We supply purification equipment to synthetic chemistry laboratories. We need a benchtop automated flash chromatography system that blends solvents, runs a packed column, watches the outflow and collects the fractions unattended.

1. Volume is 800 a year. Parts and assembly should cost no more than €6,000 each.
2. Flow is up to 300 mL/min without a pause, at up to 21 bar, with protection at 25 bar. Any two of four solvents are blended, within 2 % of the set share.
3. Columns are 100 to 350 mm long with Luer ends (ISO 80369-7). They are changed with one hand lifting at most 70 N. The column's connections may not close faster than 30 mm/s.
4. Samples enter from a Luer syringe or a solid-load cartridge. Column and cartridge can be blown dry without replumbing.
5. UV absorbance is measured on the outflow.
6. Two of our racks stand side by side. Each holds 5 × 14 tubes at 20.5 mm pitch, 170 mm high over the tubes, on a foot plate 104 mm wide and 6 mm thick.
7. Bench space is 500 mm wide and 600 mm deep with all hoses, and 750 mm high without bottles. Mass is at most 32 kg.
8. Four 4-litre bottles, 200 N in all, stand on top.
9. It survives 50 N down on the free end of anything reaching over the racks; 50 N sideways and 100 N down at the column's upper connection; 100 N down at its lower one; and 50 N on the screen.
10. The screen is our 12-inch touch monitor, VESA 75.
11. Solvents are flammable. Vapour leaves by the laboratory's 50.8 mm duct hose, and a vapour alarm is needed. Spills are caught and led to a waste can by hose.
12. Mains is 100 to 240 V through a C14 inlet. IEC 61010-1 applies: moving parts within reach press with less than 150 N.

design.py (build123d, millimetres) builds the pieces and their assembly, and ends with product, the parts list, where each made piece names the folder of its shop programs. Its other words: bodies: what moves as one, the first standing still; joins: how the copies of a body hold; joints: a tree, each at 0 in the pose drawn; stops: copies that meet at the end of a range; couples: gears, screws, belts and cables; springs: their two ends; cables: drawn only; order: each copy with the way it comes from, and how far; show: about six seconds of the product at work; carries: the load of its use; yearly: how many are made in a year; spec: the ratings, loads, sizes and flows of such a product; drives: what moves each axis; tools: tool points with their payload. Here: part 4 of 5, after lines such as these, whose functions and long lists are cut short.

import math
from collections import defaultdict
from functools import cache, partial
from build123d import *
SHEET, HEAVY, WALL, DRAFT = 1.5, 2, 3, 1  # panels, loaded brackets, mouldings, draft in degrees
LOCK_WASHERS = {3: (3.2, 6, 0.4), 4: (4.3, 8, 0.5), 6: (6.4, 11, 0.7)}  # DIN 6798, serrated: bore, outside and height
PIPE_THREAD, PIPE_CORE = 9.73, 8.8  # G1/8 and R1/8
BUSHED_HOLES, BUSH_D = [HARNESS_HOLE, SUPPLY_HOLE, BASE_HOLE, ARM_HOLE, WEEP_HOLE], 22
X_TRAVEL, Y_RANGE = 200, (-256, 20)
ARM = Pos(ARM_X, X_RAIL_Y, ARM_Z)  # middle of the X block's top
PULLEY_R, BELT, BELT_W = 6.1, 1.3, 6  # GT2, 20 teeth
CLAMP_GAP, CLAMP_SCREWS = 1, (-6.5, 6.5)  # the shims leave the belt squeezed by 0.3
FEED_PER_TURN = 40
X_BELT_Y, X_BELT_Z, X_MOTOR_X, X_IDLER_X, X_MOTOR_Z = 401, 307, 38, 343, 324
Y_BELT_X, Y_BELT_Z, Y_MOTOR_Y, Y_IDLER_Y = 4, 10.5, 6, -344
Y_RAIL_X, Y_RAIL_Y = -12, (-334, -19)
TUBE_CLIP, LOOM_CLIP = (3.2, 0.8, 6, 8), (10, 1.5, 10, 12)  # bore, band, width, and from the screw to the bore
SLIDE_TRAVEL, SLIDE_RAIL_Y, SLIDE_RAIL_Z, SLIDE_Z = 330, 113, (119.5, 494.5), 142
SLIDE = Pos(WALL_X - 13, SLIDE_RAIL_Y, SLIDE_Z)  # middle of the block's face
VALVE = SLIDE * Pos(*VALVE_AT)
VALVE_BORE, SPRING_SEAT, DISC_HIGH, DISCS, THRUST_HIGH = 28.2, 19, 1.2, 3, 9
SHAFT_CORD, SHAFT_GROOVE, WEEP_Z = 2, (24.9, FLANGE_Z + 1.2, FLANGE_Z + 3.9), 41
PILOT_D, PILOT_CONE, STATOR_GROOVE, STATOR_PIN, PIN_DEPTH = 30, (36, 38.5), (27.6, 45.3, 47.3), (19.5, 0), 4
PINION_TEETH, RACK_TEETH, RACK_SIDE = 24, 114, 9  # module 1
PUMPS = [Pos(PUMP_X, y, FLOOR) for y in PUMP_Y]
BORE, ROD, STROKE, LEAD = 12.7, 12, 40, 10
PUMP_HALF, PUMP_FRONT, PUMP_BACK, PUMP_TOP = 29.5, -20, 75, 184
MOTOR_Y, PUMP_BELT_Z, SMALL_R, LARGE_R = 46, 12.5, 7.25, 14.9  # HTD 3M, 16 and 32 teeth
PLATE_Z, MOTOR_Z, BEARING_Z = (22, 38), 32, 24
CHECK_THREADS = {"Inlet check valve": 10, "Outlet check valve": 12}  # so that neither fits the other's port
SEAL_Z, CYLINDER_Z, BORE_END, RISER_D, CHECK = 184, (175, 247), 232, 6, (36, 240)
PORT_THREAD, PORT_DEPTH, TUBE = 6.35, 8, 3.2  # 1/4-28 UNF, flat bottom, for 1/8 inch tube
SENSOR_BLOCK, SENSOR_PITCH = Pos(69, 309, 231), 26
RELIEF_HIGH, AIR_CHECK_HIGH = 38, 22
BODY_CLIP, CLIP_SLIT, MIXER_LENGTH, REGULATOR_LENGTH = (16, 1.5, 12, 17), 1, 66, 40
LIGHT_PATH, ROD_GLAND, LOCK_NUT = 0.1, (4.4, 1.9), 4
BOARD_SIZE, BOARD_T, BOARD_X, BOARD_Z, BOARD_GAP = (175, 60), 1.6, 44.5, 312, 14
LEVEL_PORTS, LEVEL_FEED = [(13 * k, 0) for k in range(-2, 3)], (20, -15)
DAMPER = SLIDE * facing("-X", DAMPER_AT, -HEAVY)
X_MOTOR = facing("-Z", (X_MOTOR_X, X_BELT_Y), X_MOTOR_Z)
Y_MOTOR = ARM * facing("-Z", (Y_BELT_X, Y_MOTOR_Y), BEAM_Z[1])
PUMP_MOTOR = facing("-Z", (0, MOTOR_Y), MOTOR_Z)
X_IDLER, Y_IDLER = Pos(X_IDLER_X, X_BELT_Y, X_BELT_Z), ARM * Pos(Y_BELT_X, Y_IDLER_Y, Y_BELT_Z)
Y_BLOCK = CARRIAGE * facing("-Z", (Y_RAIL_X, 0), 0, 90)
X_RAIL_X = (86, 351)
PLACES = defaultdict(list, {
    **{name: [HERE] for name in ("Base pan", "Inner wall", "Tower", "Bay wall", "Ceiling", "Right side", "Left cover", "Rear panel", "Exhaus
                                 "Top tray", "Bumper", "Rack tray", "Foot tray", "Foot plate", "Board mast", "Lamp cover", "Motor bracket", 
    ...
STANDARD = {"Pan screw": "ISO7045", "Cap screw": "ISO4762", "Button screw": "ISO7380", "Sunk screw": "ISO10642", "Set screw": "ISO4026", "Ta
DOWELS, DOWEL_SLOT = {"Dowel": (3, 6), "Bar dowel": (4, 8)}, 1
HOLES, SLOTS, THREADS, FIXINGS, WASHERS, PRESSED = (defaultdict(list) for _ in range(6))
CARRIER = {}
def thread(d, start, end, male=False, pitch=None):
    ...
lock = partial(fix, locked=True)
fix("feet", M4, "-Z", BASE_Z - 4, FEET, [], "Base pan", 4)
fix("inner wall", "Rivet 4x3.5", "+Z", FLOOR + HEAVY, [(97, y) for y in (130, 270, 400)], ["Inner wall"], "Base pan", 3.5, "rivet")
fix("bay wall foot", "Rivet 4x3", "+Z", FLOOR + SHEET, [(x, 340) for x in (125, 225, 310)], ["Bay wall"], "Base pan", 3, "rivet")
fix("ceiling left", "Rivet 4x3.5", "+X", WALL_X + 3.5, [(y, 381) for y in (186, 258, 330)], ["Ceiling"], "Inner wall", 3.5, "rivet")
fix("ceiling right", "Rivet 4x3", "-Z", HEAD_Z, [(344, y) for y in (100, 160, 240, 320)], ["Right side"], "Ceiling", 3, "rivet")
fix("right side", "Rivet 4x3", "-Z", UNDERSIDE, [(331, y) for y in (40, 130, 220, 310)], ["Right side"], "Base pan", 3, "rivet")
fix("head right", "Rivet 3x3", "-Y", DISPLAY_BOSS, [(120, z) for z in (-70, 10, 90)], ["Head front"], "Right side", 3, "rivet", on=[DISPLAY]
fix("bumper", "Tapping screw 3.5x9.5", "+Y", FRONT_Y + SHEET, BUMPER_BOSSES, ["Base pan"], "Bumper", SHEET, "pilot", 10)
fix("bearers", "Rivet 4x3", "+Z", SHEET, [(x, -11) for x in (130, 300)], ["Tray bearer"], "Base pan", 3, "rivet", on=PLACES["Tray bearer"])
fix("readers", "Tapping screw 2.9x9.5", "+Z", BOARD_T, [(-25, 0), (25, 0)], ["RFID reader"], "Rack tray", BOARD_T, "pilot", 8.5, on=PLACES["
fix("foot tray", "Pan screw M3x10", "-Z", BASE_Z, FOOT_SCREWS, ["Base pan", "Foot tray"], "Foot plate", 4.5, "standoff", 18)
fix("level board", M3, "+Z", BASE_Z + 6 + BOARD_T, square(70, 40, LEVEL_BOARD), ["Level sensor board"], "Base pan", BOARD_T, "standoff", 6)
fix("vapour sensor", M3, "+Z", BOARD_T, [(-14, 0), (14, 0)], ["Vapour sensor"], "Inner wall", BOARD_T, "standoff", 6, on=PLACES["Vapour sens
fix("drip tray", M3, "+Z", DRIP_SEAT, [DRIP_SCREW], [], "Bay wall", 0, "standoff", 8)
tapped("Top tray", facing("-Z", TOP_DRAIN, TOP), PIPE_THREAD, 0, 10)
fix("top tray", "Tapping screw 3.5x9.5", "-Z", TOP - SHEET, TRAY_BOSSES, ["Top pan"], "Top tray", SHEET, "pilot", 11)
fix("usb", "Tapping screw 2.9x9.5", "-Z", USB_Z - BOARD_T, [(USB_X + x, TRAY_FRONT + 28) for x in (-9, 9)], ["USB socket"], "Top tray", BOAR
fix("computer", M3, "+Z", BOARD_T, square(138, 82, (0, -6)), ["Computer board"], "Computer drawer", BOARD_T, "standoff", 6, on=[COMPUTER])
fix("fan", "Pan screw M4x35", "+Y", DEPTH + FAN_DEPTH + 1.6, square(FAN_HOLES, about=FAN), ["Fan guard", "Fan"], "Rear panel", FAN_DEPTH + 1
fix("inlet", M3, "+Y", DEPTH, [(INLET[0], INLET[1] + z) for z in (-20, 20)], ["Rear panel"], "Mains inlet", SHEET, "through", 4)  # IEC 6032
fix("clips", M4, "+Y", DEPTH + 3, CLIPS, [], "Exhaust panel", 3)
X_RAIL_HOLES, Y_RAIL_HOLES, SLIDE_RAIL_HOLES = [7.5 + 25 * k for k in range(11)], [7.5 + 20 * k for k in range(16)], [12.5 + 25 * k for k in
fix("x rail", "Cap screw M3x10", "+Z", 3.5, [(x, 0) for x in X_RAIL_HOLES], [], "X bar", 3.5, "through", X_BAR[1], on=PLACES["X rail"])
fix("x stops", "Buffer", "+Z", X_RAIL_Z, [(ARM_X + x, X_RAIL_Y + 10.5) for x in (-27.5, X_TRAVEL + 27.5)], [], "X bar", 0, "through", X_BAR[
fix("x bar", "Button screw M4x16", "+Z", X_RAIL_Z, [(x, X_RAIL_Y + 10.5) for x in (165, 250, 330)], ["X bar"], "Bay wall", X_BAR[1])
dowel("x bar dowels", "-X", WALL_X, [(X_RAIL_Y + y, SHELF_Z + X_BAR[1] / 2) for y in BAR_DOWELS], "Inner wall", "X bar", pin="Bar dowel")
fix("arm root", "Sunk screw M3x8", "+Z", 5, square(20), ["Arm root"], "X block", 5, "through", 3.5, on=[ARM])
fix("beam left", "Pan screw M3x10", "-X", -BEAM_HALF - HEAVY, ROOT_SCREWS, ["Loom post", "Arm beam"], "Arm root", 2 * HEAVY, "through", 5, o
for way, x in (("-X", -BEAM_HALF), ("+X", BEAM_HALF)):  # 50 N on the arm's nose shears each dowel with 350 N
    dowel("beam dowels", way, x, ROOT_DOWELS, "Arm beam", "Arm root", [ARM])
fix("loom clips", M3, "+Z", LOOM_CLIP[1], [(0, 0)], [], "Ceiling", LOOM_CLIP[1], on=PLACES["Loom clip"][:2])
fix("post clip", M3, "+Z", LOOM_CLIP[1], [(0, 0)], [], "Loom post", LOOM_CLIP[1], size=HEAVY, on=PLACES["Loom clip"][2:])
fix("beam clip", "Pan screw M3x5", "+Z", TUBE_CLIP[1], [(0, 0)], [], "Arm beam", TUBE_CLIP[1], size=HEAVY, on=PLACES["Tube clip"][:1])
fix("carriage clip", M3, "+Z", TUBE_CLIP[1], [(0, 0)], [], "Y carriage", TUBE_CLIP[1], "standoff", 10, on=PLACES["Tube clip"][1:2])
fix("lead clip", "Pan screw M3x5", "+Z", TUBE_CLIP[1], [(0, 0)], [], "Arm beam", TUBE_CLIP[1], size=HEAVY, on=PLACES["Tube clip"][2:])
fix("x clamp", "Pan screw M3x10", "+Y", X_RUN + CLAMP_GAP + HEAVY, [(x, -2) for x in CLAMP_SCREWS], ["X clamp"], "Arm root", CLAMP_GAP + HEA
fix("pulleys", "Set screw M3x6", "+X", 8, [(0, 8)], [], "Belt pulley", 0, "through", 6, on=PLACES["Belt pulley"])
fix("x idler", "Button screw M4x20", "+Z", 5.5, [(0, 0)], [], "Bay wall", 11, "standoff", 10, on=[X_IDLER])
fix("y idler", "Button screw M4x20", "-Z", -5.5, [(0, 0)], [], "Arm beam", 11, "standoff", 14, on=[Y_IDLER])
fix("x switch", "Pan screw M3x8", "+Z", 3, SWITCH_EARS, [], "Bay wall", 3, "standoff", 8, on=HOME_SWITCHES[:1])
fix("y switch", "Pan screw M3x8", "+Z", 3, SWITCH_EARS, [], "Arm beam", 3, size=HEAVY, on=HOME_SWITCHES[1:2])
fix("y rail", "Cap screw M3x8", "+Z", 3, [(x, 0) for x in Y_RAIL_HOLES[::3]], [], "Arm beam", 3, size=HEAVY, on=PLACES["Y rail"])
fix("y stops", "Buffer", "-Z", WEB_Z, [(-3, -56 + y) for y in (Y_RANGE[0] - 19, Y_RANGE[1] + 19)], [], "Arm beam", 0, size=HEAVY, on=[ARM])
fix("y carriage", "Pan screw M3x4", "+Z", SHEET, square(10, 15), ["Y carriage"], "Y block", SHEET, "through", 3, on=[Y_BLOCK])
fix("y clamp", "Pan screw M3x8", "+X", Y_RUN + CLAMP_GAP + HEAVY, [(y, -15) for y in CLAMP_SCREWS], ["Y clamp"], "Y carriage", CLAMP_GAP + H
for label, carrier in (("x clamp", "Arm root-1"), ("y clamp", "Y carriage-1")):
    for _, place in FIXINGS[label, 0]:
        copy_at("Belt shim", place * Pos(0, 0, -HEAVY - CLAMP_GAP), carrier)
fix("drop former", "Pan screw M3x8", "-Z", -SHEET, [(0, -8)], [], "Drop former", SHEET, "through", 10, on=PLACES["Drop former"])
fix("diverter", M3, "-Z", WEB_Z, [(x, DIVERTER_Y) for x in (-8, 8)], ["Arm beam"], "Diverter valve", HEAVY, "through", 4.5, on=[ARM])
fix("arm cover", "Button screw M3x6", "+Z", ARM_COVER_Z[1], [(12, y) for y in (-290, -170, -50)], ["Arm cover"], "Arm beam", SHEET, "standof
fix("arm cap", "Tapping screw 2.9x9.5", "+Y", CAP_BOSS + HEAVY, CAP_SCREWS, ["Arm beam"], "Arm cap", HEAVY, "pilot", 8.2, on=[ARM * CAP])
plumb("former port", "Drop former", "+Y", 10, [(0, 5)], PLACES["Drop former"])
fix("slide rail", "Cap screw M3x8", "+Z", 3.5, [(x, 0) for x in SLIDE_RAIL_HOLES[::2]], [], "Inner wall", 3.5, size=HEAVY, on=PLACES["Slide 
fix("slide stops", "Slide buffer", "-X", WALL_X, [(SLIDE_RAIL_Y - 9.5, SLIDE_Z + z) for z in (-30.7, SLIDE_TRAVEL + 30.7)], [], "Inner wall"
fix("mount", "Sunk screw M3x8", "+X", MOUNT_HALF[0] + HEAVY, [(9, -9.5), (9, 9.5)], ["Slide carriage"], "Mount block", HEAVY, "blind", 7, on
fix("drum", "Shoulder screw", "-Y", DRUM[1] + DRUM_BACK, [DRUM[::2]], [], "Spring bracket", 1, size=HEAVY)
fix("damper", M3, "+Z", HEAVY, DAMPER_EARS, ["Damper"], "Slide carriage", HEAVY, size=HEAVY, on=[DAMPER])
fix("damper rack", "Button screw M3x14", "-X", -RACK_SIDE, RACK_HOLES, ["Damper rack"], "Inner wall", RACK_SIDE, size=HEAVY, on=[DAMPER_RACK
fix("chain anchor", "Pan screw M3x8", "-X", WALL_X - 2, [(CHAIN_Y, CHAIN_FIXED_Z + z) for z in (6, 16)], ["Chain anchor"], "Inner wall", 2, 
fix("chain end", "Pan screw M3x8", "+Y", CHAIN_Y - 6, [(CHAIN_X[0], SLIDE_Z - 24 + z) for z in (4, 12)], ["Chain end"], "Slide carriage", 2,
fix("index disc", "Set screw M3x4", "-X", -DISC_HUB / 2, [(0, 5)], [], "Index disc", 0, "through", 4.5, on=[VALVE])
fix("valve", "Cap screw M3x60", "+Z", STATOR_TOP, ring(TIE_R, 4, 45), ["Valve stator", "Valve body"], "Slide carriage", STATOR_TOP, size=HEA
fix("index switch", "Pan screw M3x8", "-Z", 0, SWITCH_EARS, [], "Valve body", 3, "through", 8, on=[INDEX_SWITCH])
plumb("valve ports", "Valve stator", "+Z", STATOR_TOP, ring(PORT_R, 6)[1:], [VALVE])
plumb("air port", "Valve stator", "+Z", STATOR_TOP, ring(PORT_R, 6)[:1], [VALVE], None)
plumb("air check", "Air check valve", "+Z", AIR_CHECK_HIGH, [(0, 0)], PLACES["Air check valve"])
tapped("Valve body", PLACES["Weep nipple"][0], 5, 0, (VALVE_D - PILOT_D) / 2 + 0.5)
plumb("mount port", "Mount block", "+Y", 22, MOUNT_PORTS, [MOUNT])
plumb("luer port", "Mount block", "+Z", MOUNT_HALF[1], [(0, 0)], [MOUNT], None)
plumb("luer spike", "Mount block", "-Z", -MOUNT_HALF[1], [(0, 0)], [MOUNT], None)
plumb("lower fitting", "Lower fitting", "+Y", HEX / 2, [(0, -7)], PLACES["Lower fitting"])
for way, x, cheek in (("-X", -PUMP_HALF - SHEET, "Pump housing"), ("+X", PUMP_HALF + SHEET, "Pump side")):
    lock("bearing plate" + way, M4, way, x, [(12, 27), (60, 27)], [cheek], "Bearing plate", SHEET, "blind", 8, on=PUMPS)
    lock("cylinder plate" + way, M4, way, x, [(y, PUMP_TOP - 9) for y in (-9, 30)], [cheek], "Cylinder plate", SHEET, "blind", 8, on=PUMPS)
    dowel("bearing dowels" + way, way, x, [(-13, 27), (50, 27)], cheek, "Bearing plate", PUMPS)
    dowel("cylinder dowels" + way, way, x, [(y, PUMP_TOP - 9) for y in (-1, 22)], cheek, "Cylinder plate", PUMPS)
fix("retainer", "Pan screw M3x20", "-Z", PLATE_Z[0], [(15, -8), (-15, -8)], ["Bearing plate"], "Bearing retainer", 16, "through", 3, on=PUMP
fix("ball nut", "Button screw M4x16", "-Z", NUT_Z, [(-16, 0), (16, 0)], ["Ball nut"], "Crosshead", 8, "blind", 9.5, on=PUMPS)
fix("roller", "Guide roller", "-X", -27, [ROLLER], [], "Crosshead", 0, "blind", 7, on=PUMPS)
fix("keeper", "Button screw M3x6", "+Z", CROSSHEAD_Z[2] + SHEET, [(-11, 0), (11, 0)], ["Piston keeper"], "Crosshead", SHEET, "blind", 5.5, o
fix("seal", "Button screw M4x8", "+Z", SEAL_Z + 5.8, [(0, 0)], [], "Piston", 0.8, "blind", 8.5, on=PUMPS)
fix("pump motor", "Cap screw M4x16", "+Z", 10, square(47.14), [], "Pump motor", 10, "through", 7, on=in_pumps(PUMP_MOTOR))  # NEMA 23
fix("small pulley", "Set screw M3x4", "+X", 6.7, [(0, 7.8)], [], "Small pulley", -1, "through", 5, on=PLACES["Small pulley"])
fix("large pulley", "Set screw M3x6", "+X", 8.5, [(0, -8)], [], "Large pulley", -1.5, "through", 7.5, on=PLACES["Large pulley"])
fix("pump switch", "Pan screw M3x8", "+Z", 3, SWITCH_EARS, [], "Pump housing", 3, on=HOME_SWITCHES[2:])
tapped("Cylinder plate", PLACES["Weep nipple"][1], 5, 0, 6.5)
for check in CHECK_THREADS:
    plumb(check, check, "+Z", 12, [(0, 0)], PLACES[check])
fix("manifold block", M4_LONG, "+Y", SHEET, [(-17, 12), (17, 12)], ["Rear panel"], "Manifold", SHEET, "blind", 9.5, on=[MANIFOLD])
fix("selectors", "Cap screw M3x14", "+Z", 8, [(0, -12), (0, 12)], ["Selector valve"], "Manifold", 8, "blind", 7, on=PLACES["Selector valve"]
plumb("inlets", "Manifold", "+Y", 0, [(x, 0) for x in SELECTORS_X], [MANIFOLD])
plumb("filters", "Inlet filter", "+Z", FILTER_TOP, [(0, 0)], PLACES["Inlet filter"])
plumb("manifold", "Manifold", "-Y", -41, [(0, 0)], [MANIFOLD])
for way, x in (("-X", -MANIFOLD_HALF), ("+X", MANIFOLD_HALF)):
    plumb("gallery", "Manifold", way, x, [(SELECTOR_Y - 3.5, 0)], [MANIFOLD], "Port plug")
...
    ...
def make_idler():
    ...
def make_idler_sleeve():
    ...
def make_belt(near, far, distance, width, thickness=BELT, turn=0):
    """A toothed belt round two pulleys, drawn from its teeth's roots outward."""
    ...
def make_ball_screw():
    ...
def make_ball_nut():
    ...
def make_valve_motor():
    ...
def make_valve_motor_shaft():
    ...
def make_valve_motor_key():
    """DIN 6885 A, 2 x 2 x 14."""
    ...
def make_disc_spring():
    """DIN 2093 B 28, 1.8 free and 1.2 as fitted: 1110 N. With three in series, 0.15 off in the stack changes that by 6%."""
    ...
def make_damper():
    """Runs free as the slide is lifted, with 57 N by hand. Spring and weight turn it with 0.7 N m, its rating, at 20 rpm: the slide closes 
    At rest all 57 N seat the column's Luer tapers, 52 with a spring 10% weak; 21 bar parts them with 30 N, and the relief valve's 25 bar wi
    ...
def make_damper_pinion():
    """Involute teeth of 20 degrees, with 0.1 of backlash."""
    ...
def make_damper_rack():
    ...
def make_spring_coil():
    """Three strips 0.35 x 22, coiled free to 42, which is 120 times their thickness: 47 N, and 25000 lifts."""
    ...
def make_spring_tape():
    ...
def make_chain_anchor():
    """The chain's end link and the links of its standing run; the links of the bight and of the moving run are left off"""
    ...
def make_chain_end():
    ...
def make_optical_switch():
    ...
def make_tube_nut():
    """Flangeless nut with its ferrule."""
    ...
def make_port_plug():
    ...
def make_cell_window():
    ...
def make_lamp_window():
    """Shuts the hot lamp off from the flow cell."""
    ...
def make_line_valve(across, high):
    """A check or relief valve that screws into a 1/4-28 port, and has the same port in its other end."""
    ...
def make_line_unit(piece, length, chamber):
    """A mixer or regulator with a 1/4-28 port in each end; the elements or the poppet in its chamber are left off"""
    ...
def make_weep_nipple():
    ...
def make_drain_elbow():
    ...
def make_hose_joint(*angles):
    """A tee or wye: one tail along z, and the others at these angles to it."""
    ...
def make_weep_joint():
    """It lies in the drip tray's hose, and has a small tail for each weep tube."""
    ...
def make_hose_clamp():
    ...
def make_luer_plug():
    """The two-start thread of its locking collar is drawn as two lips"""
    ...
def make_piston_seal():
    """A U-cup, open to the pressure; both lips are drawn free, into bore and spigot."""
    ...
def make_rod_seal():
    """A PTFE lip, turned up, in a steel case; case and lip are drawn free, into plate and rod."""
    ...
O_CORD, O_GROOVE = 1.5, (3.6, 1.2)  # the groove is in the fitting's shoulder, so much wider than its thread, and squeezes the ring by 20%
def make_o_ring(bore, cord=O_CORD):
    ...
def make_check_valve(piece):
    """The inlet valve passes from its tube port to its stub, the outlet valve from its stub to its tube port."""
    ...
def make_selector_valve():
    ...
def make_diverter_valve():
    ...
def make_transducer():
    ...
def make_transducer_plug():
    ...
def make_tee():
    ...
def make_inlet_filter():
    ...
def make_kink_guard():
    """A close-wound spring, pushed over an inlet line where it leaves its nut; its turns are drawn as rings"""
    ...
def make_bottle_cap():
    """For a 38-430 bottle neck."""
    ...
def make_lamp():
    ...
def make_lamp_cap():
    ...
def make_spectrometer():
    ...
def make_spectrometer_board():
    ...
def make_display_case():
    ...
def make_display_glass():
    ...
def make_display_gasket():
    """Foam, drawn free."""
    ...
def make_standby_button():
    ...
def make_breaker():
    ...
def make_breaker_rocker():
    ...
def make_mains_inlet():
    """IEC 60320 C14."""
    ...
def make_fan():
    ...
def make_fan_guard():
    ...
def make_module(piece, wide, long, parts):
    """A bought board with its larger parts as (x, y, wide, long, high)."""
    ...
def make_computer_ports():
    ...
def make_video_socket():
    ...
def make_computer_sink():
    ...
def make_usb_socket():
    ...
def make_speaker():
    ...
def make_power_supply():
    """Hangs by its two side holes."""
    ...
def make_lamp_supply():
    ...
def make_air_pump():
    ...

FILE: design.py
def placed(piece, shape):
    return [place * shape for place in PLACES[piece]]


if __name__ == "__main__":
    assembly = Compound(children=[
        *placed("Base pan", make_base_pan()),  # Base pan
        *placed("Inner wall", make_inner_wall()),  # Inner wall
        *placed("Tower", make_tower()),  # Tower
        *placed("Bay wall", make_bay_wall()),  # Bay wall
        *placed("Ceiling", make_ceiling()),  # Ceiling
        *placed("Right side", make_right_side()),  # Right side
        *placed("Left cover", make_left_cover()),  # Left cover
        *placed("Rear panel", make_rear_panel()),  # Rear panel
        *placed("Exhaust panel", make_exhaust_panel()),  # Exhaust panel
        *placed("Option blank", make_option_blank()),  # Option blank
        *placed("Lower cover", make_lower_cover()),  # Lower cover
        *placed("Computer drawer", make_computer_drawer()),  # Computer drawer
        *placed("Top pan", make_top_pan()),  # Top pan
        *placed("Top tray", make_top_tray()),  # Top tray
        *placed("Bumper", make_bumper()),  # Bumper
        *placed("Rack tray", make_rack_tray()),  # Rack tray
        *placed("Foot tray", make_foot_tray()),  # Foot tray
        *placed("Foot plate", make_foot_plate()),  # Foot plate
        *placed("Board mast", make_board_mast()),  # Board mast
        *placed("Lamp cover", make_lamp_cover()),  # Lamp cover
        *placed("Motor bracket", make_motor_bracket()),  # Motor bracket
        *placed("Spring bracket", make_spring_bracket()),  # Spring bracket
        *placed("Drip tray", make_drip_tray()),  # Drip tray
        *placed("Head front", make_head_front()),  # Head front
        *placed("Display case", make_display_case()),  # Display case
        *placed("Display glass", make_display_glass()),  # Display glass
        *placed("Display gasket", make_display_gasket()),  # Display gasket
        *placed("Exhaust spigot", make_exhaust_spigot()),  # Exhaust spigot
        *placed("Spigot flange", make_spigot_flange()),  # Spigot flange
        *placed("Tray bearer", make_tray_bearer()),  # Tray bearer
        *placed("Rack rail", make_rack_rail()),  # Rack rail
        *placed("RFID reader", make_module("RFID reader", 60, 40, [(0, 0, 14, 14, 2), (0, 15, 12, 6, 6)])),  # RFID reader
        *placed("Foot", make_foot()),  # Foot
        *placed("Handle", make_handle()),  # Handle
        *placed("Standby button", make_standby_button()),  # Standby button
        *placed("Breaker", make_breaker()),  # Breaker
        *placed("Breaker rocker", make_breaker_rocker()),  # Breaker rocker
        *placed("Mains inlet", make_mains_inlet()),  # Mains inlet
        *placed("Fan", make_fan()),  # Fan
        *placed("Fan guard", make_fan_guard()),  # Fan guard
        *placed("Hose clip", make_hose_clip()),  # Hose clip
        *placed("Grommet", make_grommet(9, 4, SHEET)),  # Grommet
        *placed("Hose grommet", make_grommet(14, 9, SHEET)),  # Hose grommet
        *placed("Drain elbow", make_drain_elbow()),  # Drain elbow
        *placed("Drain tee", make_hose_joint(90, 270)),  # Drain tee
        *placed("Drain wye", make_hose_joint(140, 220)),  # Drain wye
        *placed("Weep joint", make_weep_joint()),  # Weep joint
        *placed("Hose clamp", make_hose_clamp()),  # Hose clamp
        *placed("Waste nut", make_tube_nut()),  # Waste nut
        *placed("Harness bush", make_grommet(BUSH_D, 18, HEAVY)),  # Harness bush
        *placed("Lock washer M3", make_ring(*LOCK_WASHERS[3])),  # Lock washer M3
        *placed("Lock washer M4", make_ring(*LOCK_WASHERS[4])),  # Lock washer M4
        *placed("Lock washer M6", make_ring(*LOCK_WASHERS[6])),  # Lock washer M6
        *placed("Bonding bolt", make_bonding_bolt()),  # Bonding bolt
        *placed("Bonding nut", make_nut(6, 10, 5.2)),  # Bonding nut
        *placed("Earth stud", make_ring(0, 4, 12)),  # Earth stud
        *placed("Earth lug", make_earth_lug()),  # Earth lug
        *placed("Earth washer", make_ring(4.3, 8, 0.5)),  # Earth washer
        *placed("Earth nut", make_nut(4, 7, 3.2)),  # Earth nut
        *placed("Computer board", make_module("Computer board", 146, 102, [(-40, -44, 40, 8, 9), (20, -44, 20, 8, 9)])),  # Computer board
        *placed("Computer ports", make_computer_ports()),  # Computer ports
        *placed("Video socket", make_video_socket()),  # Video socket
        *placed("Computer sink", make_computer_sink()),  # Computer sink
        *placed("USB socket", make_usb_socket()),  # USB socket
        *placed("Speaker", make_speaker()),  # Speaker
        *placed("Power supply", make_power_supply()),  # Power supply
        *placed("Air pump", make_air_pump()),  # Air pump
        *placed("Level sensor board", make_module("Level sensor board", 80, 50, [(*p, 10, 10, 12) for p in (*LEVEL_PORTS, LEVEL_FEED)] + [(0, -20, 20, 6, 7)])),  # Level sensor board
        *placed("Vapour sensor", make_module("Vapour sensor", 36, 22, [(0, 2, 14, 14, 12), (0, -8, 10, 5, 6)])),  # Vapour sensor
        *placed("X bar", make_x_bar()),  # X bar
        *placed("X rail", make_rail(12, 8, X_RAIL_X[1] - X_RAIL_X[0], X_RAIL_HOLES)),  # X rail
        *placed("X block", make_guide_block("X block", 27, 45.4, 13, 12, 8)),  # X block
        *placed("X motor", make_stepper("X motor", 42.3, 40, 22, 5)),  # X motor
        *placed("X rotor", make_rotor(42.3, 40, 5, 23, 2)),  # X rotor
        *placed("X belt", make_belt(PULLEY_R, PULLEY_R, X_IDLER_X - X_MOTOR_X, BELT_W)),  # X belt
        *placed("X clamp", make_x_clamp()),  # X clamp
        *placed("Belt pulley", make_pulley("Belt pulley", PULLEY_R, 20, BELT_W, 5, 16, (4.5, 11.5))),  # Belt pulley
        *placed("Idler", make_idler()),  # Idler
        *placed("Idler sleeve", make_idler_sleeve()),  # Idler sleeve
        *placed("Arm root", make_arm_root()),  # Arm root
        *placed("Arm beam", make_arm_beam()),  # Arm beam
        *placed("Arm cover", make_arm_cover()),  # Arm cover
        *placed("Loom post", make_loom_post()),  # Loom post
        *placed("Loom clip", make_p_clip(*LOOM_CLIP)),  # Loom clip
        *placed("Tube clip", make_p_clip(*TUBE_CLIP)),  # Tube clip
        *placed("Arm cap", make_arm_cap()),  # Arm cap
        *placed("Diverter valve", make_diverter_valve()),  # Diverter valve
        *placed("Y rail", make_rail(9, 6.5, Y_RAIL_Y[1] - Y_RAIL_Y[0], Y_RAIL_HOLES)),  # Y rail
        *placed("Y block", make_guide_block("Y block", 20, 28.9, 10, 9, 6.5)),  # Y block
        *placed("Y motor", make_stepper("Y motor", 35.2, 34, 22, 5)),  # Y motor
        *placed("Y rotor", make_rotor(35.2, 34, 5, 24, 2)),  # Y rotor
        *placed("Y belt", make_belt(PULLEY_R, PULLEY_R, Y_MOTOR_Y - Y_IDLER_Y, BELT_W)),  # Y belt
        *placed("Y carriage", make_y_carriage()),  # Y carriage
        *placed("Y clamp", make_y_clamp()),  # Y clamp
        *placed("Drop former", make_drop_former()),  # Drop former
        *placed("Drop nozzle", make_drop_nozzle()),  # Drop nozzle
        *placed("Optical switch", make_optical_switch()),  # Optical switch
        *placed("Slide rail", make_rail(12, 8, SLIDE_RAIL_Z[1] - SLIDE_RAIL_Z[0], SLIDE_RAIL_HOLES)),  # Slide rail
        *placed("Slide block", make_guide_block("Slide block", 27, 45.4, 13, 12, 8)),  # Slide block
        *placed("Slide carriage", make_slide_carriage()),  # Slide carriage
        *placed("Mount block", make_mount_block()),  # Mount block
        *placed("Luer port", make_luer_port()),  # Luer port
        *placed("Luer plug", make_luer_plug()),  # Luer plug
        *placed("Luer spike", make_luer_spike()),  # Luer spike
        *placed("Lower fitting", make_lower_fitting()),  # Lower fitting
        *placed("Fitting nut", make_nut(10, 16, 5)),  # Fitting nut
        *placed("Spring drum", make_spring_drum()),  # Spring drum
        *placed("Spring coil", make_spring_coil()),  # Spring coil
        *placed("Spring tape", make_spring_tape()),  # Spring tape
        *placed("Drum washer", make_ring(5.3, 10, 1)),  # Drum washer
        *placed("Damper", make_damper()),  # Damper
        *placed("Damper pinion", make_damper_pinion()),  # Damper pinion
        *placed("Damper rack", make_damper_rack()),  # Damper rack
        *placed("Chain anchor", make_chain_anchor()),  # Chain anchor
        *placed("Chain end", make_chain_end()),  # Chain end
        *placed("Valve body", make_valve_body()),  # Valve body
        *placed("Valve shaft", make_valve_shaft()),  # Valve shaft
        *placed("Valve rotor", make_valve_rotor()),  # Valve rotor
        *placed("Valve stator", make_valve_stator()),  # Valve stator
        *placed("Index disc", make_index_disc()),  # Index disc
        *placed("Disc spring", make_disc_spring()),  # Disc spring
        *placed("Valve motor", make_valve_motor()),  # Valve motor
        *placed("Valve motor shaft", make_valve_motor_shaft()),  # Valve motor shaft
        *placed("Valve motor key", make_valve_motor_key()),  # Valve motor key
        *placed("Valve bearing outer", make_ring(13, 26, THRUST_HIGH / 2 - 0.04)),  # Valve bearing outer
        *placed("Valve bearing inner", make_ring(12, 26, THRUST_HIGH / 2)),  # Valve bearing inner
        *placed("Shaft O-ring", make_o_ring((SHAFT_GROOVE[0] + VALVE_BORE) / 2 - SHAFT_CORD, SHAFT_CORD)),  # Shaft O-ring
        *placed("Stator O-ring", make_o_ring((STATOR_GROOVE[0] + PILOT_D) / 2 - O_CORD)),  # Stator O-ring
        *placed("Stator pin", make_pin(3, 2 * PIN_DEPTH)),  # Stator pin
        *placed("Weep nipple", make_weep_nipple()),  # Weep nipple
        *placed("Air check valve", make_line_valve(10, AIR_CHECK_HIGH)),  # Air check valve
        *placed("Rotor pin", make_pin(3, 6)),  # Rotor pin
        *placed("Pump housing", make_pump_housing()),  # Pump housing
        *placed("Pump side", make_pump_side()),  # Pump side
        *placed("Bearing plate", make_bearing_plate()),  # Bearing plate
        *placed("Bearing retainer", make_bearing_retainer()),  # Bearing retainer
        *placed("Cylinder plate", make_cylinder_plate()),  # Cylinder plate
        *placed("Crosshead", make_crosshead()),  # Crosshead
        *placed("Piston", make_piston()),  # Piston
        *placed("Piston keeper", make_piston_keeper()),  # Piston keeper
        *placed("Guide bush", make_guide_bush()),  # Guide bush
        *placed("Cylinder", make_cylinder()),  # Cylinder
        *placed("Link tube", make_link_tube()),  # Link tube
        *placed("Ball screw", make_ball_screw()),  # Ball screw
        *placed("Ball nut", make_ball_nut()),  # Ball nut
        *placed("Pump motor", make_stepper("Pump motor", 56.4, 51, 38.1, 6.35)),  # Pump motor
        *placed("Pump rotor", make_rotor(56.4, 51, 6.35, 24, 2.7)),  # Pump rotor
        *placed("Pump encoder", make_pump_encoder()),  # Pump encoder
        *placed("Large pulley", make_pulley("Large pulley", LARGE_R, 32, 9, 6, 18, (-10.5, -6))),  # Large pulley
        *placed("Small pulley", make_pulley("Small pulley", SMALL_R, 16, 9, 6.35, 15, (6, 12))),  # Small pulley
        *placed("Pump belt", make_belt(LARGE_R, SMALL_R, MOTOR_Y, 9, 1.3, 90)),  # Pump belt
        *placed("Screw bearing outer", make_ring(12.6, 22, 7)),  # Screw bearing outer
        *placed("Screw bearing inner", make_ring(8, 12.5, 7)),  # Screw bearing inner
        *placed("Shim", make_ring(8, 12, 1)),  # Shim
        *placed("Screw nut", make_nut(8, 13, 4)),  # Screw nut
        *placed("Cylinder nut", make_nut(16, 24, 8)),  # Cylinder nut
        *placed("Piston seal", make_piston_seal()),  # Piston seal
        *placed("Rod seal", make_rod_seal()),  # Rod seal
        *placed("Seal washer", make_ring(4.3, 9, 0.8)),  # Seal washer
        *placed("Flag pin", make_pin(3, 14)),  # Flag pin
        *placed("Check body", make_check_body()),  # Check body
        *placed("Inlet check valve", make_check_valve("Inlet check valve")),  # Inlet check valve
        *placed("Outlet check valve", make_check_valve("Outlet check valve")),  # Outlet check valve
        *placed("Manifold", make_manifold()),  # Manifold
        *placed("Selector valve", make_selector_valve()),  # Selector valve
        *placed("Sensor block", make_sensor_block()),  # Sensor block
        *placed("Transducer", make_transducer()),  # Transducer
        *placed("Transducer plug", make_transducer_plug()),  # Transducer plug
        *placed("Relief valve", make_line_valve(16, RELIEF_HIGH)),  # Relief valve
        *placed("O-ring", make_o_ring(10)),  # O-ring
        *placed("Outlet O-ring", make_o_ring(12)),  # Outlet O-ring
        *placed("Port washer", make_ring(2, 5.3, 0.5)),  # Port washer
        *placed("Tee", make_tee()),  # Tee
        *placed("Static mixer", make_line_unit("Static mixer", MIXER_LENGTH, 12)),  # Static mixer
        *placed("Back-pressure regulator", make_line_unit("Back-pressure regulator", REGULATOR_LENGTH, 3)),  # Back-pressure regulator
        *placed("Body clip", make_p_clip(*BODY_CLIP, CLIP_SLIT)),  # Body clip
        *placed("Lamp housing", make_lamp_housing()),  # Lamp housing
        *placed("Lamp", make_lamp()),  # Lamp
        *placed("Lamp cap", make_lamp_cap()),  # Lamp cap
        *placed("Flow cell", make_flow_cell()),  # Flow cell
        *placed("Cell window", make_cell_window()),  # Cell window
        *placed("Window nut", make_nut(PORT_THREAD, 11.1, LOCK_NUT)),  # Window nut
        *placed("Rod O-ring", make_o_ring(2)),  # Rod O-ring
        *placed("Lamp window", make_lamp_window()),  # Lamp window
        *placed("Spectrometer", make_spectrometer()),  # Spectrometer
        *placed("Spectrometer board", make_spectrometer_board()),  # Spectrometer board
        *placed("Spectrometer bracket", make_spectrometer_bracket()),  # Spectrometer bracket
        *placed("Lamp supply", make_lamp_supply()),  # Lamp supply
        *placed("Lamp board", make_module("Lamp board", 48, 120, [(0, -30, 20, 24, 14), (0, 10, 14, 14, 10), (-14, 40, 8, 16, 9)])),  # Lamp board
        *placed("Control board", make_control_board()),  # Control board
        *placed("Motor board", make_motor_board()),  # Motor board
        *placed("Inlet filter", make_inlet_filter()),  # Inlet filter
        *placed("Kink guard", make_kink_guard()),  # Kink guard
        *placed("Bottle cap", make_bottle_cap()),  # Bottle cap
        *placed("Buffer", make_buffer(8, 10, 3, 5)),  # Buffer
        *placed("Belt shim", make_ring(3.1, 6, CLAMP_GAP)),  # Belt shim
        *placed("Tube nut", make_tube_nut()),  # Tube nut
        *placed("Slide buffer", make_buffer(16, 8, 5, 6)),  # Slide buffer
        *placed("Shoulder screw", make_shoulder_screw()),  # Shoulder screw
        *placed("Port plug", make_port_plug()),  # Port plug
        *placed("Guide roller", make_guide_roller()),  # Guide roller
        *placed("Board spacer", make_board_spacer()),  # Board spacer
        *placed("Dowel", make_pin(*DOWELS["Dowel"])),  # Dowel
        *placed("Bar dowel", make_pin(*DOWELS["Bar dowel"])),  # Bar dowel
        *placed("Button screw M3x14", make_standard("Button screw M3x14")),  # Button screw M3x14
        *placed("Button screw M3x6", make_standard("Button screw M3x6")),  # Button screw M3x6
        *placed("Button screw M4x16", make_standard("Button screw M4x16")),  # Button screw M4x16
        *placed("Button screw M4x20", make_standard("Button screw M4x20")),  # Button screw M4x20
        *placed("Button screw M4x8", make_standard("Button screw M4x8")),  # Button screw M4x8
        *placed("Cap screw M3x10", make_standard("Cap screw M3x10")),  # Cap screw M3x10
        *placed("Cap screw M3x14", make_standard("Cap screw M3x14")),  # Cap screw M3x14
        *placed("Cap screw M3x40", make_standard("Cap screw M3x40")),  # Cap screw M3x40
        *placed("Cap screw M3x60", make_standard("Cap screw M3x60")),  # Cap screw M3x60
        *placed("Cap screw M3x8", make_standard("Cap screw M3x8")),  # Cap screw M3x8
        *placed("Cap screw M4x16", make_standard("Cap screw M4x16")),  # Cap screw M4x16
        *placed("Cap screw M4x30", make_standard("Cap screw M4x30")),  # Cap screw M4x30
        *placed("Cap screw M4x45", make_standard("Cap screw M4x45")),  # Cap screw M4x45
        *placed("Clinch nut M3", make_standard("Clinch nut M3")),  # Clinch nut M3
        *placed("Clinch nut M4", make_standard("Clinch nut M4")),  # Clinch nut M4
        *placed("Clinch nut M5", make_standard("Clinch nut M5")),  # Clinch nut M5
        *placed("Pan screw M3x10", make_standard("Pan screw M3x10")),  # Pan screw M3x10
        *placed("Pan screw M3x20", make_standard("Pan screw M3x20")),  # Pan screw M3x20
        *placed("Pan screw M3x4", make_standard("Pan screw M3x4")),  # Pan screw M3x4
        *placed("Pan screw M3x5", make_standard("Pan screw M3x5")),  # Pan screw M3x5
        *placed("Pan screw M3x6", make_standard("Pan screw M3x6")),  # Pan screw M3x6
        *placed("Pan screw M3x8", make_standard("Pan screw M3x8")),  # Pan screw M3x8
        *placed("Pan screw M4x10", make_standard("Pan screw M4x10")),  # Pan screw M4x10
        *placed("Pan screw M4x35", make_standard("Pan screw M4x35")),  # Pan screw M4x35

        *placed("Pan screw M4x6", make_standard("Pan screw M4x6")),  # Pan screw M4x6
        *placed("Pan screw M4x8", make_standard("Pan screw M4x8")),  # Pan screw M4x8
        *placed("Rivet 3x3", make_standard("Rivet 3x3")),  # Rivet 3x3
        *placed("Rivet 4x3", make_standard("Rivet 4x3")),  # Rivet 4x3
        *placed("Rivet 4x3.5", make_standard("Rivet 4x3.5")),  # Rivet 4x3.5
        *placed("Set screw M3x4", make_standard("Set screw M3x4")),  # Set screw M3x4
        *placed("Set screw M3x6", make_standard("Set screw M3x6")),  # Set screw M3x6
        *placed("Standoff M3x10", make_standard("Standoff M3x10")),  # Standoff M3x10
        *placed("Standoff M3x18", make_standard("Standoff M3x18")),  # Standoff M3x18
        *placed("Standoff M3x6", make_standard("Standoff M3x6")),  # Standoff M3x6
        *placed("Standoff M3x8", make_standard("Standoff M3x8")),  # Standoff M3x8
        *placed("Standoff M4x10", make_standard("Standoff M4x10")),  # Standoff M4x10
        *placed("Standoff M4x14", make_standard("Standoff M4x14")),  # Standoff M4x14
        *placed("Standoff M4x6", make_standard("Standoff M4x6")),  # Standoff M4x6
        *placed("Sunk screw M3x8", make_standard("Sunk screw M3x8")),  # Sunk screw M3x8
        *placed("Tapping screw 2.9x9.5", make_standard("Tapping screw 2.9x9.5")),  # Tapping screw 2.9x9.5
        *placed("Tapping screw 3.5x9.5", make_standard("Tapping screw 3.5x9.5")),  # Tapping screw 3.5x9.5
    ])


# ---------------------------------------------------------------- the product: pieces

GREY, PURPLE, BLACK, WHITE = "#bcc1c3 paint", "#6b2c86 plastic", "black plastic", "white plastic"
STEEL, SHEET_ALLOY, ALLOY, SHEET_STAINLESS, WETTED = "steel DC01", "aluminium 5052-H32", "aluminium 6061-T6", "stainless steel 304", "stainless steel 316"
PP = "PP"  # the rack tray and its rails are of a conductive grade
PPS = "PPS-GF40"
PTFE = "PTFE"  # rotor and guide bush are of the carbon-filled grade

MADE = {
    (STEEL, GREY): ["Base pan", "Tower", "Right side", "Rear panel", "Exhaust panel", "Spigot flange", "Exhaust spigot", "Option blank", "Lower cover", "Computer drawer"],
    (SHEET_ALLOY, GREY): ["Left cover", "Bay wall", "Ceiling", "Head front", "Top pan", "Arm cover"],
    (SHEET_ALLOY, "aluminium"): ["Inner wall", "Board mast", "Lamp cover", "Tray bearer", "Motor bracket", "Arm beam", "Loom post", "Spectrometer bracket"],
    (STEEL, "zinc steel"): ["Pump housing", "Pump side", "Bearing retainer", "Spring bracket"],
    (SHEET_STAINLESS, "stainless steel"): ["Foot plate", "Slide carriage", "Y carriage", "X clamp", "Y clamp", "Piston keeper"],
    (PP, PURPLE): ["Top tray", "Bumper"],
    (PP, "#bdbcba plastic"): ["Rack tray", "Rack rail", "Foot tray", "Arm cap", "Drip tray"],
    (ALLOY, "aluminium"): ["X bar", "Arm root", "Valve body", "Index disc", "Bearing plate", "Cylinder plate", "Crosshead", "Lamp housing"],
    (WETTED, "stainless steel"): ["Mount block", "Luer port", "Luer spike", "Lower fitting", "Drop nozzle", "Valve shaft", "Valve stator", "Piston", "Cylinder", "Check body", "Link tube", "Sensor block", "Flow cell"],
    (PPS, "#c9b48c plastic"): ["Manifold", "Drop former"],
    (PTFE, BLACK): ["Valve rotor", "Guide bush"],
    ("acetal (POM)", WHITE): ["Spring drum"],
    ("FR4", "green"): ["Control board", "Motor board"],
}

# piece: what is ordered, material, finish, grams
BOUGHT = {
    **{name: ("12.1 inch touch monitor 24 V 15 W, VESA 75", *rest) for name, *rest in (("Display case", "ABS", BLACK, 1450), ("Display glass", "glass", "#2b2c30 paint", 220), ("Display gasket", "foam", "black rubber", 2))},
    **{name: ("single-board computer 24 V 20 W", *rest) for name, *rest in (("Computer board", "FR4", "green plastic", 110), ("Computer ports", "steel", "zinc steel", 30), ("Video socket", "nylon", "blue plastic", 10), ("Computer sink", "aluminium", "black paint", 70))},
    "Power supply": ("enclosed power supply 100-240 V to 24 V 200 W, fused", "aluminium", "aluminium", 700), "Lamp supply": ("deuterium lamp power supply 24 V 40 W, with heater and anode outputs", "aluminium", "aluminium", 450),
    "Lamp board": ("lamp igniter board 24 V", "FR4", "green plastic", 45), "USB socket": ("USB A socket board", "FR4", "zinc steel", 5), "Speaker": ("loudspeaker 8 ohm 2 W", "steel", BLACK, 40),
    "RFID reader": ("RFID reader module 5 V", "FR4", "green plastic", 10), "Level sensor board": ("five-channel bubbler level sensor module 5 V, with air gallery and orifices", "FR4", "green plastic", 25), "Vapour sensor": ("solvent vapour sensor module 5 V", "FR4", "green plastic", 8),
    "Air pump": ("diaphragm air pump 24 V 8 W, 1.5 bar", "aluminium", "black paint", 200), "Fan": ("fan 60 x 25, 24 V 2 W", "PBT", BLACK, 55), "Fan guard": ("wire fan guard 60", "steel", "chrome", 12),
    "Standby button": ("snap-in push button switch 24 V", "nylon", BLACK, 6), "Mains inlet": ("mains inlet IEC 60320 C14 250 V 10 A", "nylon", BLACK, 14),
    "Breaker": ("two-pole rocker circuit breaker switch 250 V 4 A", "nylon", BLACK, 35), "Breaker rocker": ("two-pole rocker circuit breaker switch 250 V 4 A", "nylon", WHITE, 2),
    "Earth lug": ("ring terminal M4", "brass", "zinc steel", 2), "Optical switch": ("slotted optical switch 5 V", "polycarbonate", BLACK, 2),
    "Foot": ("rubber foot 20 x 11.5", "EPDM rubber", "black rubber", 4), "Handle": ("snap-in recessed handle", "ABS", BLACK, 15), "Hose clip": ("P-clip 22", "nylon", BLACK, 3),
    "Grommet": ("snap-in rubber grommet 9", "EPDM rubber", "black rubber", 1), "Hose grommet": ("snap-in rubber grommet 14", "EPDM rubber", "black rubber", 1), "Harness bush": ("snap-in rubber grommet 22", "EPDM rubber", "black rubber", 2),
    "Buffer": ("rubber buffer 8 x 10 with M3 stud", "NBR rubber", "black rubber", 1), "Slide buffer": ("rubber buffer 16 x 8 with M5 stud", "NBR rubber", "black rubber", 4),
    "Board spacer": ("hexagon spacer M3 x 14, male and female", "brass", "zinc steel", 3),
    "X rail": ("linear guide MGN12H, 265 long", "steel", "steel", 170), "X block": ("linear guide MGN12H, 265 long", "steel", "steel", 54),
    "Y rail": ("linear guide MGN9C, 315 long", "steel", "steel", 120), "Y block": ("linear guide MGN9C, 315 long", "steel", "steel", 18),
    "Slide rail": ("linear guide MGN12H, 375 long", "steel", "steel", 245), "Slide block": ("linear guide MGN12H, 375 long", "steel", "steel", 54),
    "X motor": ("stepper motor NEMA 17, 24 V 1.2 A 0.4 N m", "steel", "black paint", 210), "X rotor": ("stepper motor NEMA 17, 24 V 1.2 A 0.4 N m", "steel", "steel", 80),
    "Y motor": ("stepper motor NEMA 14, 24 V 0.8 A 0.14 N m", "steel", "black paint", 130), "Y rotor": ("stepper motor NEMA 14, 24 V 0.8 A 0.14 N m", "steel", "steel", 50),
    **{name: ("stepper motor NEMA 23 with encoder, 24 V 2 A 0.9 N m", *rest) for name, *rest in (("Pump motor", "steel", "black paint", 490), ("Pump rotor", "steel", "steel", 220), ("Pump encoder", "PBT", BLACK, 25))},
    **{name: ("DC gear motor 32 mm 139:1, 24 V 10 W, with keyed shaft", "steel", "steel", grams) for name, grams in (("Valve motor", 270), ("Valve motor shaft", 6.5), ("Valve motor key", 0.5))},
    "X belt": ("GT2 timing belt 650 x 6", "rubber", "black rubber", 6), "Y belt": ("GT2 timing belt 740 x 6", "rubber", "black rubber", 7), "Pump belt": ("HTD 3M timing belt 165 x 9", "rubber", "black rubber", 3),
    "Belt pulley": ("GT2 pulley 20 teeth", "aluminium", "aluminium", 6), "Small pulley": ("HTD 3M pulley 16 teeth", "aluminium", "aluminium", 7), "Large pulley": ("HTD 3M pulley 32 teeth", "aluminium", "aluminium", 25),
    "Idler": ("GT2 idler with ball bearings", "aluminium", "aluminium", 3), "Idler sleeve": ("GT2 idler with ball bearings", "steel", "steel", 2),
    "Ball screw": ("ball screw 12 x 10", "hardened steel", "steel", 80), "Ball nut": ("ball screw 12 x 10", "hardened steel", "steel", 110),
    "Guide roller": ("cam follower 10 x M3", "hardened steel", "steel", 4), "Shoulder screw": ("shoulder screw ISO 7379 6 x 25", "steel", "blackened steel", 9), "Shim": ("shim washer DIN 988 8 x 12 x 1", "steel", "steel", 0.5),
    "Belt shim": ("shim washer DIN 988 3 x 6 x 1", "steel", "steel", 0.2), "Earth washer": ("serrated lock washer DIN 6798 M4", "steel", "zinc steel", 0.1),
    **{f"Lock washer M{d}": (f"serrated lock washer DIN 6798 M{d}", "steel", "zinc steel", grams) for d, grams in zip(LOCK_WASHERS, (0.05, 0.1, 0.3))},
    **{name: ("laminated constant-force spring 47 N, 25000 cycles", "stainless steel 301", "stainless steel", grams) for name, grams in (("Spring coil", 98), ("Spring tape", 4))},
    "Disc spring": ("disc spring DIN 2093 28 x 14.2 x 1", "spring steel", "blackened steel", 3.6),
    **{name: ("thrust ball bearing 51101, 12 x 26 x 9", "hardened steel", "steel", 11) for name in ("Valve bearing outer", "Valve bearing inner")},
    **{name: ("one-way rotary damper 0.7 N m at 20 rpm, with pinion module 1", "steel", "zinc steel", grams) for name, grams in (("Damper", 45), ("Damper pinion", 24))},
    "Damper rack": ("gear rack module 1, 9 x 9", "acetal (POM)", WHITE, 36),
    "Loom clip": ("P-clip 10", "nylon", BLACK, 1), "Tube clip": ("P-clip 3.2", "nylon", BLACK, 0.3), "Body clip": ("P-clip 16", "nylon", BLACK, 2),
    "Drain elbow": ("hose elbow R1/8 x 6, barbed", "PP", WHITE, 3), "Drain tee": ("hose tee 6, barbed", "PP", WHITE, 2), "Drain wye": ("hose wye 6, barbed", "PP", WHITE, 2),
    "Weep joint": ("hose manifold 6, with three branches 2.4, barbed", "PP", WHITE, 2),
    "Hose clamp": ("single-ear hose clamp 8", SHEET_STAINLESS, "stainless steel", 1), "Weep nipple": ("hose nipple M5 x 2.4, barbed", WETTED, "stainless steel", 2),
    "Chain anchor": ("cable chain 15 x 16", "nylon", BLACK, 18), "Chain end": ("cable chain end link", "nylon", BLACK, 2),
    "Piston seal": ("spring-energised PTFE piston seal 12.7", "PTFE", BLACK, 1), "Rod seal": ("PTFE lip seal 12 x 19 x 4, in a stainless case", "PTFE", BLACK, 2),
    "Inlet check valve": ("inlet check valve M10 x 1, ruby ball, flow from tube port to stub", WETTED, "stainless steel", 18),
    "Outlet check valve": ("outlet check valve M12 x 1, ruby ball, flow from stub to tube port", WETTED, "stainless steel", 24),
    "Air check valve": ("in-line check valve 1/4-28, 70 bar, flow from tube port to stub", "PEEK", "#c9b48c plastic", 3),
    "Relief valve": ("pressure relief valve 1/4-28, set to 25 bar, 500 mL/min", "PEEK", "#c9b48c plastic", 14),
    "Static mixer": ("static mixer 5 mL, 1/4-28, 70 bar", WETTED, "stainless steel", 65), "Back-pressure regulator": ("back-pressure regulator 1/4-28, 0.7 bar, 300 mL/min", "PEEK", "#c9b48c plastic", 10),
    "Selector valve": ("solenoid valve 2/2, 24 V 4 W, PTFE diaphragm", "PEEK", "black paint", 70), "Diverter valve": ("solenoid valve 3/2, 24 V 4 W, PTFE diaphragm", "PEEK", "black paint", 60),
    "Transducer": ("pressure transducer 35 bar G1/8, 5 V", WETTED, "stainless steel", 80), "Transducer plug": ("M12 sensor plug", "nylon", "yellow plastic", 5),
    "O-ring": ("O-ring 10 x 1.5 FFKM", "FFKM rubber", "black rubber", 0.1), "Port washer": ("PTFE washer 2 x 5.3 x 0.5", "PTFE", WHITE, 0.02),
    **{name: (f"O-ring {size} FFKM", "FFKM rubber", "black rubber", grams) for name, size, grams in (("Outlet O-ring", "12 x 1.5", 0.15), ("Rod O-ring", "2 x 1.5", 0.04), ("Shaft O-ring", "24 x 2", 0.5), ("Stator O-ring", "27 x 1.5", 0.3))},
    "Waste nut": ("flangeless tube nut 1/4-28 with ferrule, blue", "PP", "blue plastic", 0.5), "Window nut": ("thin nut 1/4-28", WETTED, "stainless steel", 2),
    "Lamp window": ("fused silica window in an M10 x 1 cell", "aluminium", "aluminium", 1),
    "Tube nut": ("flangeless tube nut 1/4-28 with ferrule", "PEEK", "#c9b48c plastic", 0.7), "Port plug": ("port plug 1/4-28", "PEEK", "#c9b48c plastic", 0.6), "Luer plug": ("Luer lock plug", WETTED, "stainless steel", 2),
    "Tee": ("tee union for 3.175 tube", "PEEK", "#c9b48c plastic", 6), "Inlet filter": ("sinker inlet filter for 3.175 tube", WETTED, "stainless steel", 55), "Bottle cap": ("bottle cap 38-430 with tube ports", "PP", BLACK, 12),
    "Kink guard": ("kink guard for 3.175 tube", SHEET_STAINLESS, "stainless steel", 2),
    "Cell window": ("quartz light rod in a 1/4-28 holder", WETTED, "stainless steel", 6), "Lamp": ("deuterium lamp 30 W, prealigned", "glass", "aluminium", 70), "Lamp cap": ("deuterium lamp 30 W, prealigned", "silicone rubber", "#d9541e plastic", 14),
    "Spectrometer": ("miniature UV spectrometer 5 V 1 W", "aluminium", "aluminium", 105), "Spectrometer board": ("miniature UV spectrometer 5 V 1 W", "FR4", "green plastic", 20),
}
# The clinch nuts and standoffs in stainless sheet are of the hardened type; the two rings of a bearing are drawn without its balls
CATALOGUE = {"Bonding bolt": "ISO4017 M6x20", "Bonding nut": "ISO4032 M6", "Earth stud": "STUD M4x12", "Earth nut": "ISO4032 M4", "Fitting nut": "ISO4035 M10x1", "Screw nut": "ISO4035 M8x1", "Cylinder nut": "ISO4035 M16x1",
             "Screw bearing outer": "BEARING 608", "Screw bearing inner": "BEARING 608", "Rotor pin": "ISO2338 3x6", "Stator pin": "ISO2338 3x8", "Flag pin": "ISO2338 3x14", "Seal washer": "ISO7089 M4", "Drum washer": "ISO7089 M5",
             **{name: f"ISO2338 {d}x{length}" for name, (d, length) in DOWELS.items()},
             **{name: f"{STANDARD[kind]} {size}" for name in PLACES for kind, _, size in [name.rpartition(" ")] if kind in STANDARD}}


def on_axis(d, start, end, male=True, pitch=None, at=(0, 0)):
    return thread(d, (*at, start), (*at, end), male, pitch)


for piece, *size in (("Buffer", 3, 0, -5), ("Slide buffer", 5, 0, -6), ("Guide roller", 3, 0, -6), ("Shoulder screw", 5, 0, -9.5), ("Board spacer", 3, 0, -6), ("Board spacer", 3, BOARD_GAP, BOARD_GAP - 7, False),
                     *[(name, PORT_THREAD, 2, -5) for name in ("Tube nut", "Air check valve", "Relief valve")], ("Cell window", PORT_THREAD, LOCK_NUT + 0.5, -5), ("Window nut", PORT_THREAD, LOCK_NUT, 0, False),
                     ("Lamp window", 10, 0, -5), ("Weep nipple", 5, 0, -5), ("Drain elbow", PIPE_THREAD, -3, 7), ("Port plug", PORT_THREAD, 0, -5), *[(name, PORT_THREAD, 0.5, -4.4) for name in ("Luer port", "Luer spike")],
                     *[(name, stub, 0, -8) for name, stub in CHECK_THREADS.items()], *[("Check body", stub, 17 * s, 7.5 * s, False) for stub, s in zip(CHECK_THREADS.values(), (-1, 1))],
                     ("Transducer", PIPE_THREAD, 0, -8), ("Transducer", 12, 56, 50, True, 1), ("Transducer plug", 12, 50.5, 56, False, 1), ("Ball screw", 8, 18.5, 24, True, 1), ("Lower fitting", 10, 2, 7.3),
                     ("Cylinder", 16, CYLINDER_Z[0], PUMP_TOP + 14), ("Cylinder plate", 16, PUMP_TOP, CYLINDER_Z[0], False),
                     *[("Sensor block", PIPE_THREAD, 16, 6.5, False, None, (0, s * SENSOR_PITCH / 2)) for s in (-1, 1)]):
    THREADS[piece].append(on_axis(*size))

pieces = {name: {"folder": name.lower().replace(" ", "_"), "material": material, "finish": finish} for (material, finish), names in MADE.items() for name in names}
pieces |= {name: dict(zip(("bought", "material", "finish", "grams"), entry)) for name, entry in BOUGHT.items()}
pieces |= {name: {"bought": size} for name, size in CATALOGUE.items()}
for name in ("Button screw M4x8", "Seal washer"):  # they stand in the solvent: grade A4
    pieces[name] |= {"material": WETTED, "finish": "stainless steel"}
for name, threads in THREADS.items():
    pieces[name]["threads"] = threads
for name in ("Spring tape", "Piston seal", "Rod seal"):
    pieces[name]["flexible"] = True


def each(*names):
    """Every copy of these pieces; a copy's own name stands for itself."""
    return [copy for name in names for copy in ([name] if name[-1].isdigit() and name not in PLACES else [f"{name}-{k + 1}" for k in range(len(PLACES[name]))])]


def of_pump(k, *names):
    return [f"{name}-{k * n + i + 1}" for name in names for n in [len(PLACES[name]) // len(PUMPS)] for i in range(n)]


def at(frame, *local):
    return [round(v, 3) for v in (frame * Pos(*local)).position]


def way(frame, *local):
    return [round(v, 4) + 0 for v in (frame * Pos(*local)).position - frame.position]


# ---------------------------------------------------------------- the product: motion

UP, DOWN, LEFT, RIGHTWARD, FRONT, BACK = [0, 0, 1], [0, 0, -1], [-1, 0, 0], [1, 0, 0], [0, -1, 0], [0, 1, 0]
SIDES = list(enumerate("ab"))
bodies = {
    "frame": [],
    "arm": each("X block", "X clamp", "Arm root", "Arm beam", "Arm cover", "Arm cap", "Diverter valve", "Y rail", "Y motor", "Y belt", "Idler sleeve-2", "Optical switch-2", "Loom post", "Loom clip-3", "Tube clip-1", "Tube clip-3"),
    "carriage": each("Y block", "Y carriage", "Y clamp", "Drop former", "Drop nozzle", "Tube clip-2"),
    "x rotor": each("X rotor", "Belt pulley-1"), "x idler": ["Idler-1"], "y rotor": each("Y rotor", "Belt pulley-2"), "y idler": ["Idler-2"],
    "column slide": each("Slide block", "Slide carriage", "Mount block", "Luer port", "Luer plug", "Luer spike", "Valve body", "Valve stator", "Valve motor", "Valve bearing outer", "Optical switch-5", "Chain end",
                         "Port washer", "Damper", "Disc spring", "Air check valve", "Weep nipple-1", "Stator O-ring", "Stator pin"),
    "damper pinion": each("Damper pinion"),
    "valve rotor": each("Valve motor shaft", "Valve motor key", "Index disc", "Valve shaft", "Valve bearing inner", "Shaft O-ring", "Rotor pin", "Valve rotor"),
}
for k, side in SIDES:
    bodies[f"piston {side}"] = of_pump(k, "Ball nut", "Crosshead", "Flag pin", "Piston keeper", "Piston", "Guide bush", "Piston seal", "Seal washer")
    bodies[f"screw {side}"] = of_pump(k, "Ball screw", "Screw bearing inner", "Shim", "Screw nut", "Large pulley")
    bodies[f"pump rotor {side}"] = of_pump(k, "Pump rotor", "Small pulley")
for copies in bodies.values():
    copies += [copy for copy, carrier in CARRIER.items() if carrier in copies]


def joint(name, kind, on, moves, place, axis, travel=None, **more):
    return {"name": name, "type": kind, "on": on, "moves": moves, "at": at(place, 0, 0, 0), "axis": axis, **({"range": list(travel)} if travel else {}), **more}


# The fan's impeller, the breaker's rocker, the standby button, the guide rollers and the spring's drum move too; each is drawn at rest
joints = [
    joint("x", "slide", "frame", "arm", ARM, RIGHTWARD, (0, X_TRAVEL)),
    joint("y", "slide", "arm", "carriage", Y_BLOCK, BACK, Y_RANGE),
    joint("x motor", "hinge", "frame", "x rotor", X_MOTOR, UP), joint("x idler", "hinge", "frame", "x idler", X_IDLER, UP),
    joint("y motor", "hinge", "arm", "y rotor", Y_MOTOR, UP), joint("y idler", "hinge", "arm", "y idler", Y_IDLER, UP),
    joint("column", "slide", "frame", "column slide", SLIDE, UP, (0, SLIDE_TRAVEL)),
    joint("damper", "hinge", "column slide", "damper pinion", DAMPER, RIGHTWARD),
    joint("valve", "hinge", "column slide", "valve rotor", VALVE, UP, (0, 300)),
]
# The X and Y belts are cut from the roll, and both ends lie in the clamp; each is drawn as a closed loop
couples = [{"follows": "damper", "drive": "column", "ratio": -round(360 / (math.pi * PINION_TEETH), 4), "between": ["Damper pinion-1", "Damper rack-1"]}]
for axis, k, jaw in (("x", 1, "X clamp-1"), ("y", 2, "Y carriage-1")):
    belt = f"{axis.upper()} belt-1"
    couples += [{"follows": f"{axis} motor", "drive": axis, "ratio": 360 / FEED_PER_TURN, "between": [jaw, f"Belt pulley-{k}"], "belt": belt},
                {"follows": f"{axis} idler", "drive": f"{axis} motor", "between": [f"Idler-{k}", f"Belt pulley-{k}"], "belt": belt}]
# Arm and belts lie open in the rack bay: their steppers stall well under the 150 N that IEC 61010-1 allows on moving parts within reach.
# Forces at the belt, and at the piston through 2:1 and the ball screw. A stroke is 5.07 mL: 300 mL/min take 40 mm/s, and the other pump refills meanwhile.
# Each module has one cylinder. The pumps take turns; as one fills, the selector valves change over at piston positions, so the blend is metered by volume.
# The valve's lands drag with 1.5 N m (friction 0.15, 1110 N, radius 9.2).
drives = [
    {"joint": "x", "by": ["X motor-1", "X rotor-1"], "rated": 40, "peak": 60, "speed": 200},
    {"joint": "y", "by": ["Y motor-1", "Y rotor-1"], "rated": 15, "peak": 21, "speed": 200},
    {"joint": "valve", "by": ["Valve motor-1", "Valve motor shaft-1"], "rated": 3.2, "peak": 6.5, "speed": 65},
]
for k, side in SIDES:
    joints += [joint(f"pump {side}", "slide", "frame", f"piston {side}", PUMPS[k] * Pos(0, 0, SEAL_Z), UP, (0, STROKE)),
               joint(f"screw {side}", "hinge", "frame", f"screw {side}", PUMPS[k] * Pos(0, 0, BEARING_Z), UP),
               joint(f"pump motor {side}", "hinge", "frame", f"pump rotor {side}", PUMPS[k] * PUMP_MOTOR, UP)]
    couples += [{"follows": f"screw {side}", "drive": f"pump {side}", "ratio": -360 / LEAD, "between": of_pump(k, "Ball screw", "Ball nut"), "unit": True},
                {"follows": f"pump motor {side}", "drive": f"screw {side}", "between": of_pump(k, "Small pulley", "Large pulley"), "belt": f"Pump belt-{k + 1}"}]
    drives.append({"joint": f"pump {side}", "by": of_pump(k, "Pump motor", "Pump rotor"), "rated": 500, "peak": 900, "speed": 50})

*WALL_BUSHES, MAST_BUSH = each("Harness bush")

# The Luer plug wedges in its taper and is locked by a quarter turn
# Tees, wye, weep joint, hose clamps, kink guards and bottle caps hang on their tubes. Screws and nuts on the pumps, the slide and the arm go in with threadlocker,
# but for the screw on each piston, which is wetted and is tightened dry against the piston's end
joins = [[copy, sheet, "press"] for sheet, inserts in PRESSED.items() for copy, _ in inserts]
joins += [*[[stud, panel, "press"] for stud, panel in zip(each("Earth stud"), each("Base pan", "Bay wall", "Rear panel", "Base pan"))],
          ["Hose grommet-1", "Bay wall-1", "snap"], ["Hose grommet-2", "Rear panel-1", "snap"], ["Exhaust spigot-1", "Spigot flange-1", "weld"], ["Spigot flange-1", "Exhaust panel-1", "weld"],
          ["Handle-1", "Left cover-1", "snap"], ["Standby button-1", "Right side-1", "snap"], ["Breaker-1", "Rear panel-1", "snap"],
          *[[f"Grommet-{k}", "Rear panel-1", "snap"] for k in (1, 2)], *[[f"Grommet-{k}", "Tower-1", "snap"] for k in (3, 4)], *[[bush, "Inner wall-1", "snap"] for bush in WALL_BUSHES], [MAST_BUSH, "Board mast-1", "snap"],
          *[["Rack tray-1", bearer, "rests"] for bearer in each("Tray bearer", "Base pan")], *[[rail, "Rack tray-1", "weld"] for rail in each("Rack rail")],
          *[[pin, CARRIER[pin], "press"] for pin in each(*DOWELS)], ["Stator pin-1", "Valve body-1", "press"],
          ["Static mixer-1", "Body clip-1", "clamp"], ["Back-pressure regulator-1", "Body clip-2", "clamp"],
          ["Drop nozzle-1", "Drop former-1", "press"], ["Luer plug-1", "Luer port-1", "press"],
          *[[part, "Computer board-1", how] for part, how in (("Computer ports-1", "solder"), ("Video socket-1", "solder"), ("Computer sink-1", "glue"))],
          *[[pin, "Valve shaft-1", "press"] for pin in each("Rotor pin")]]
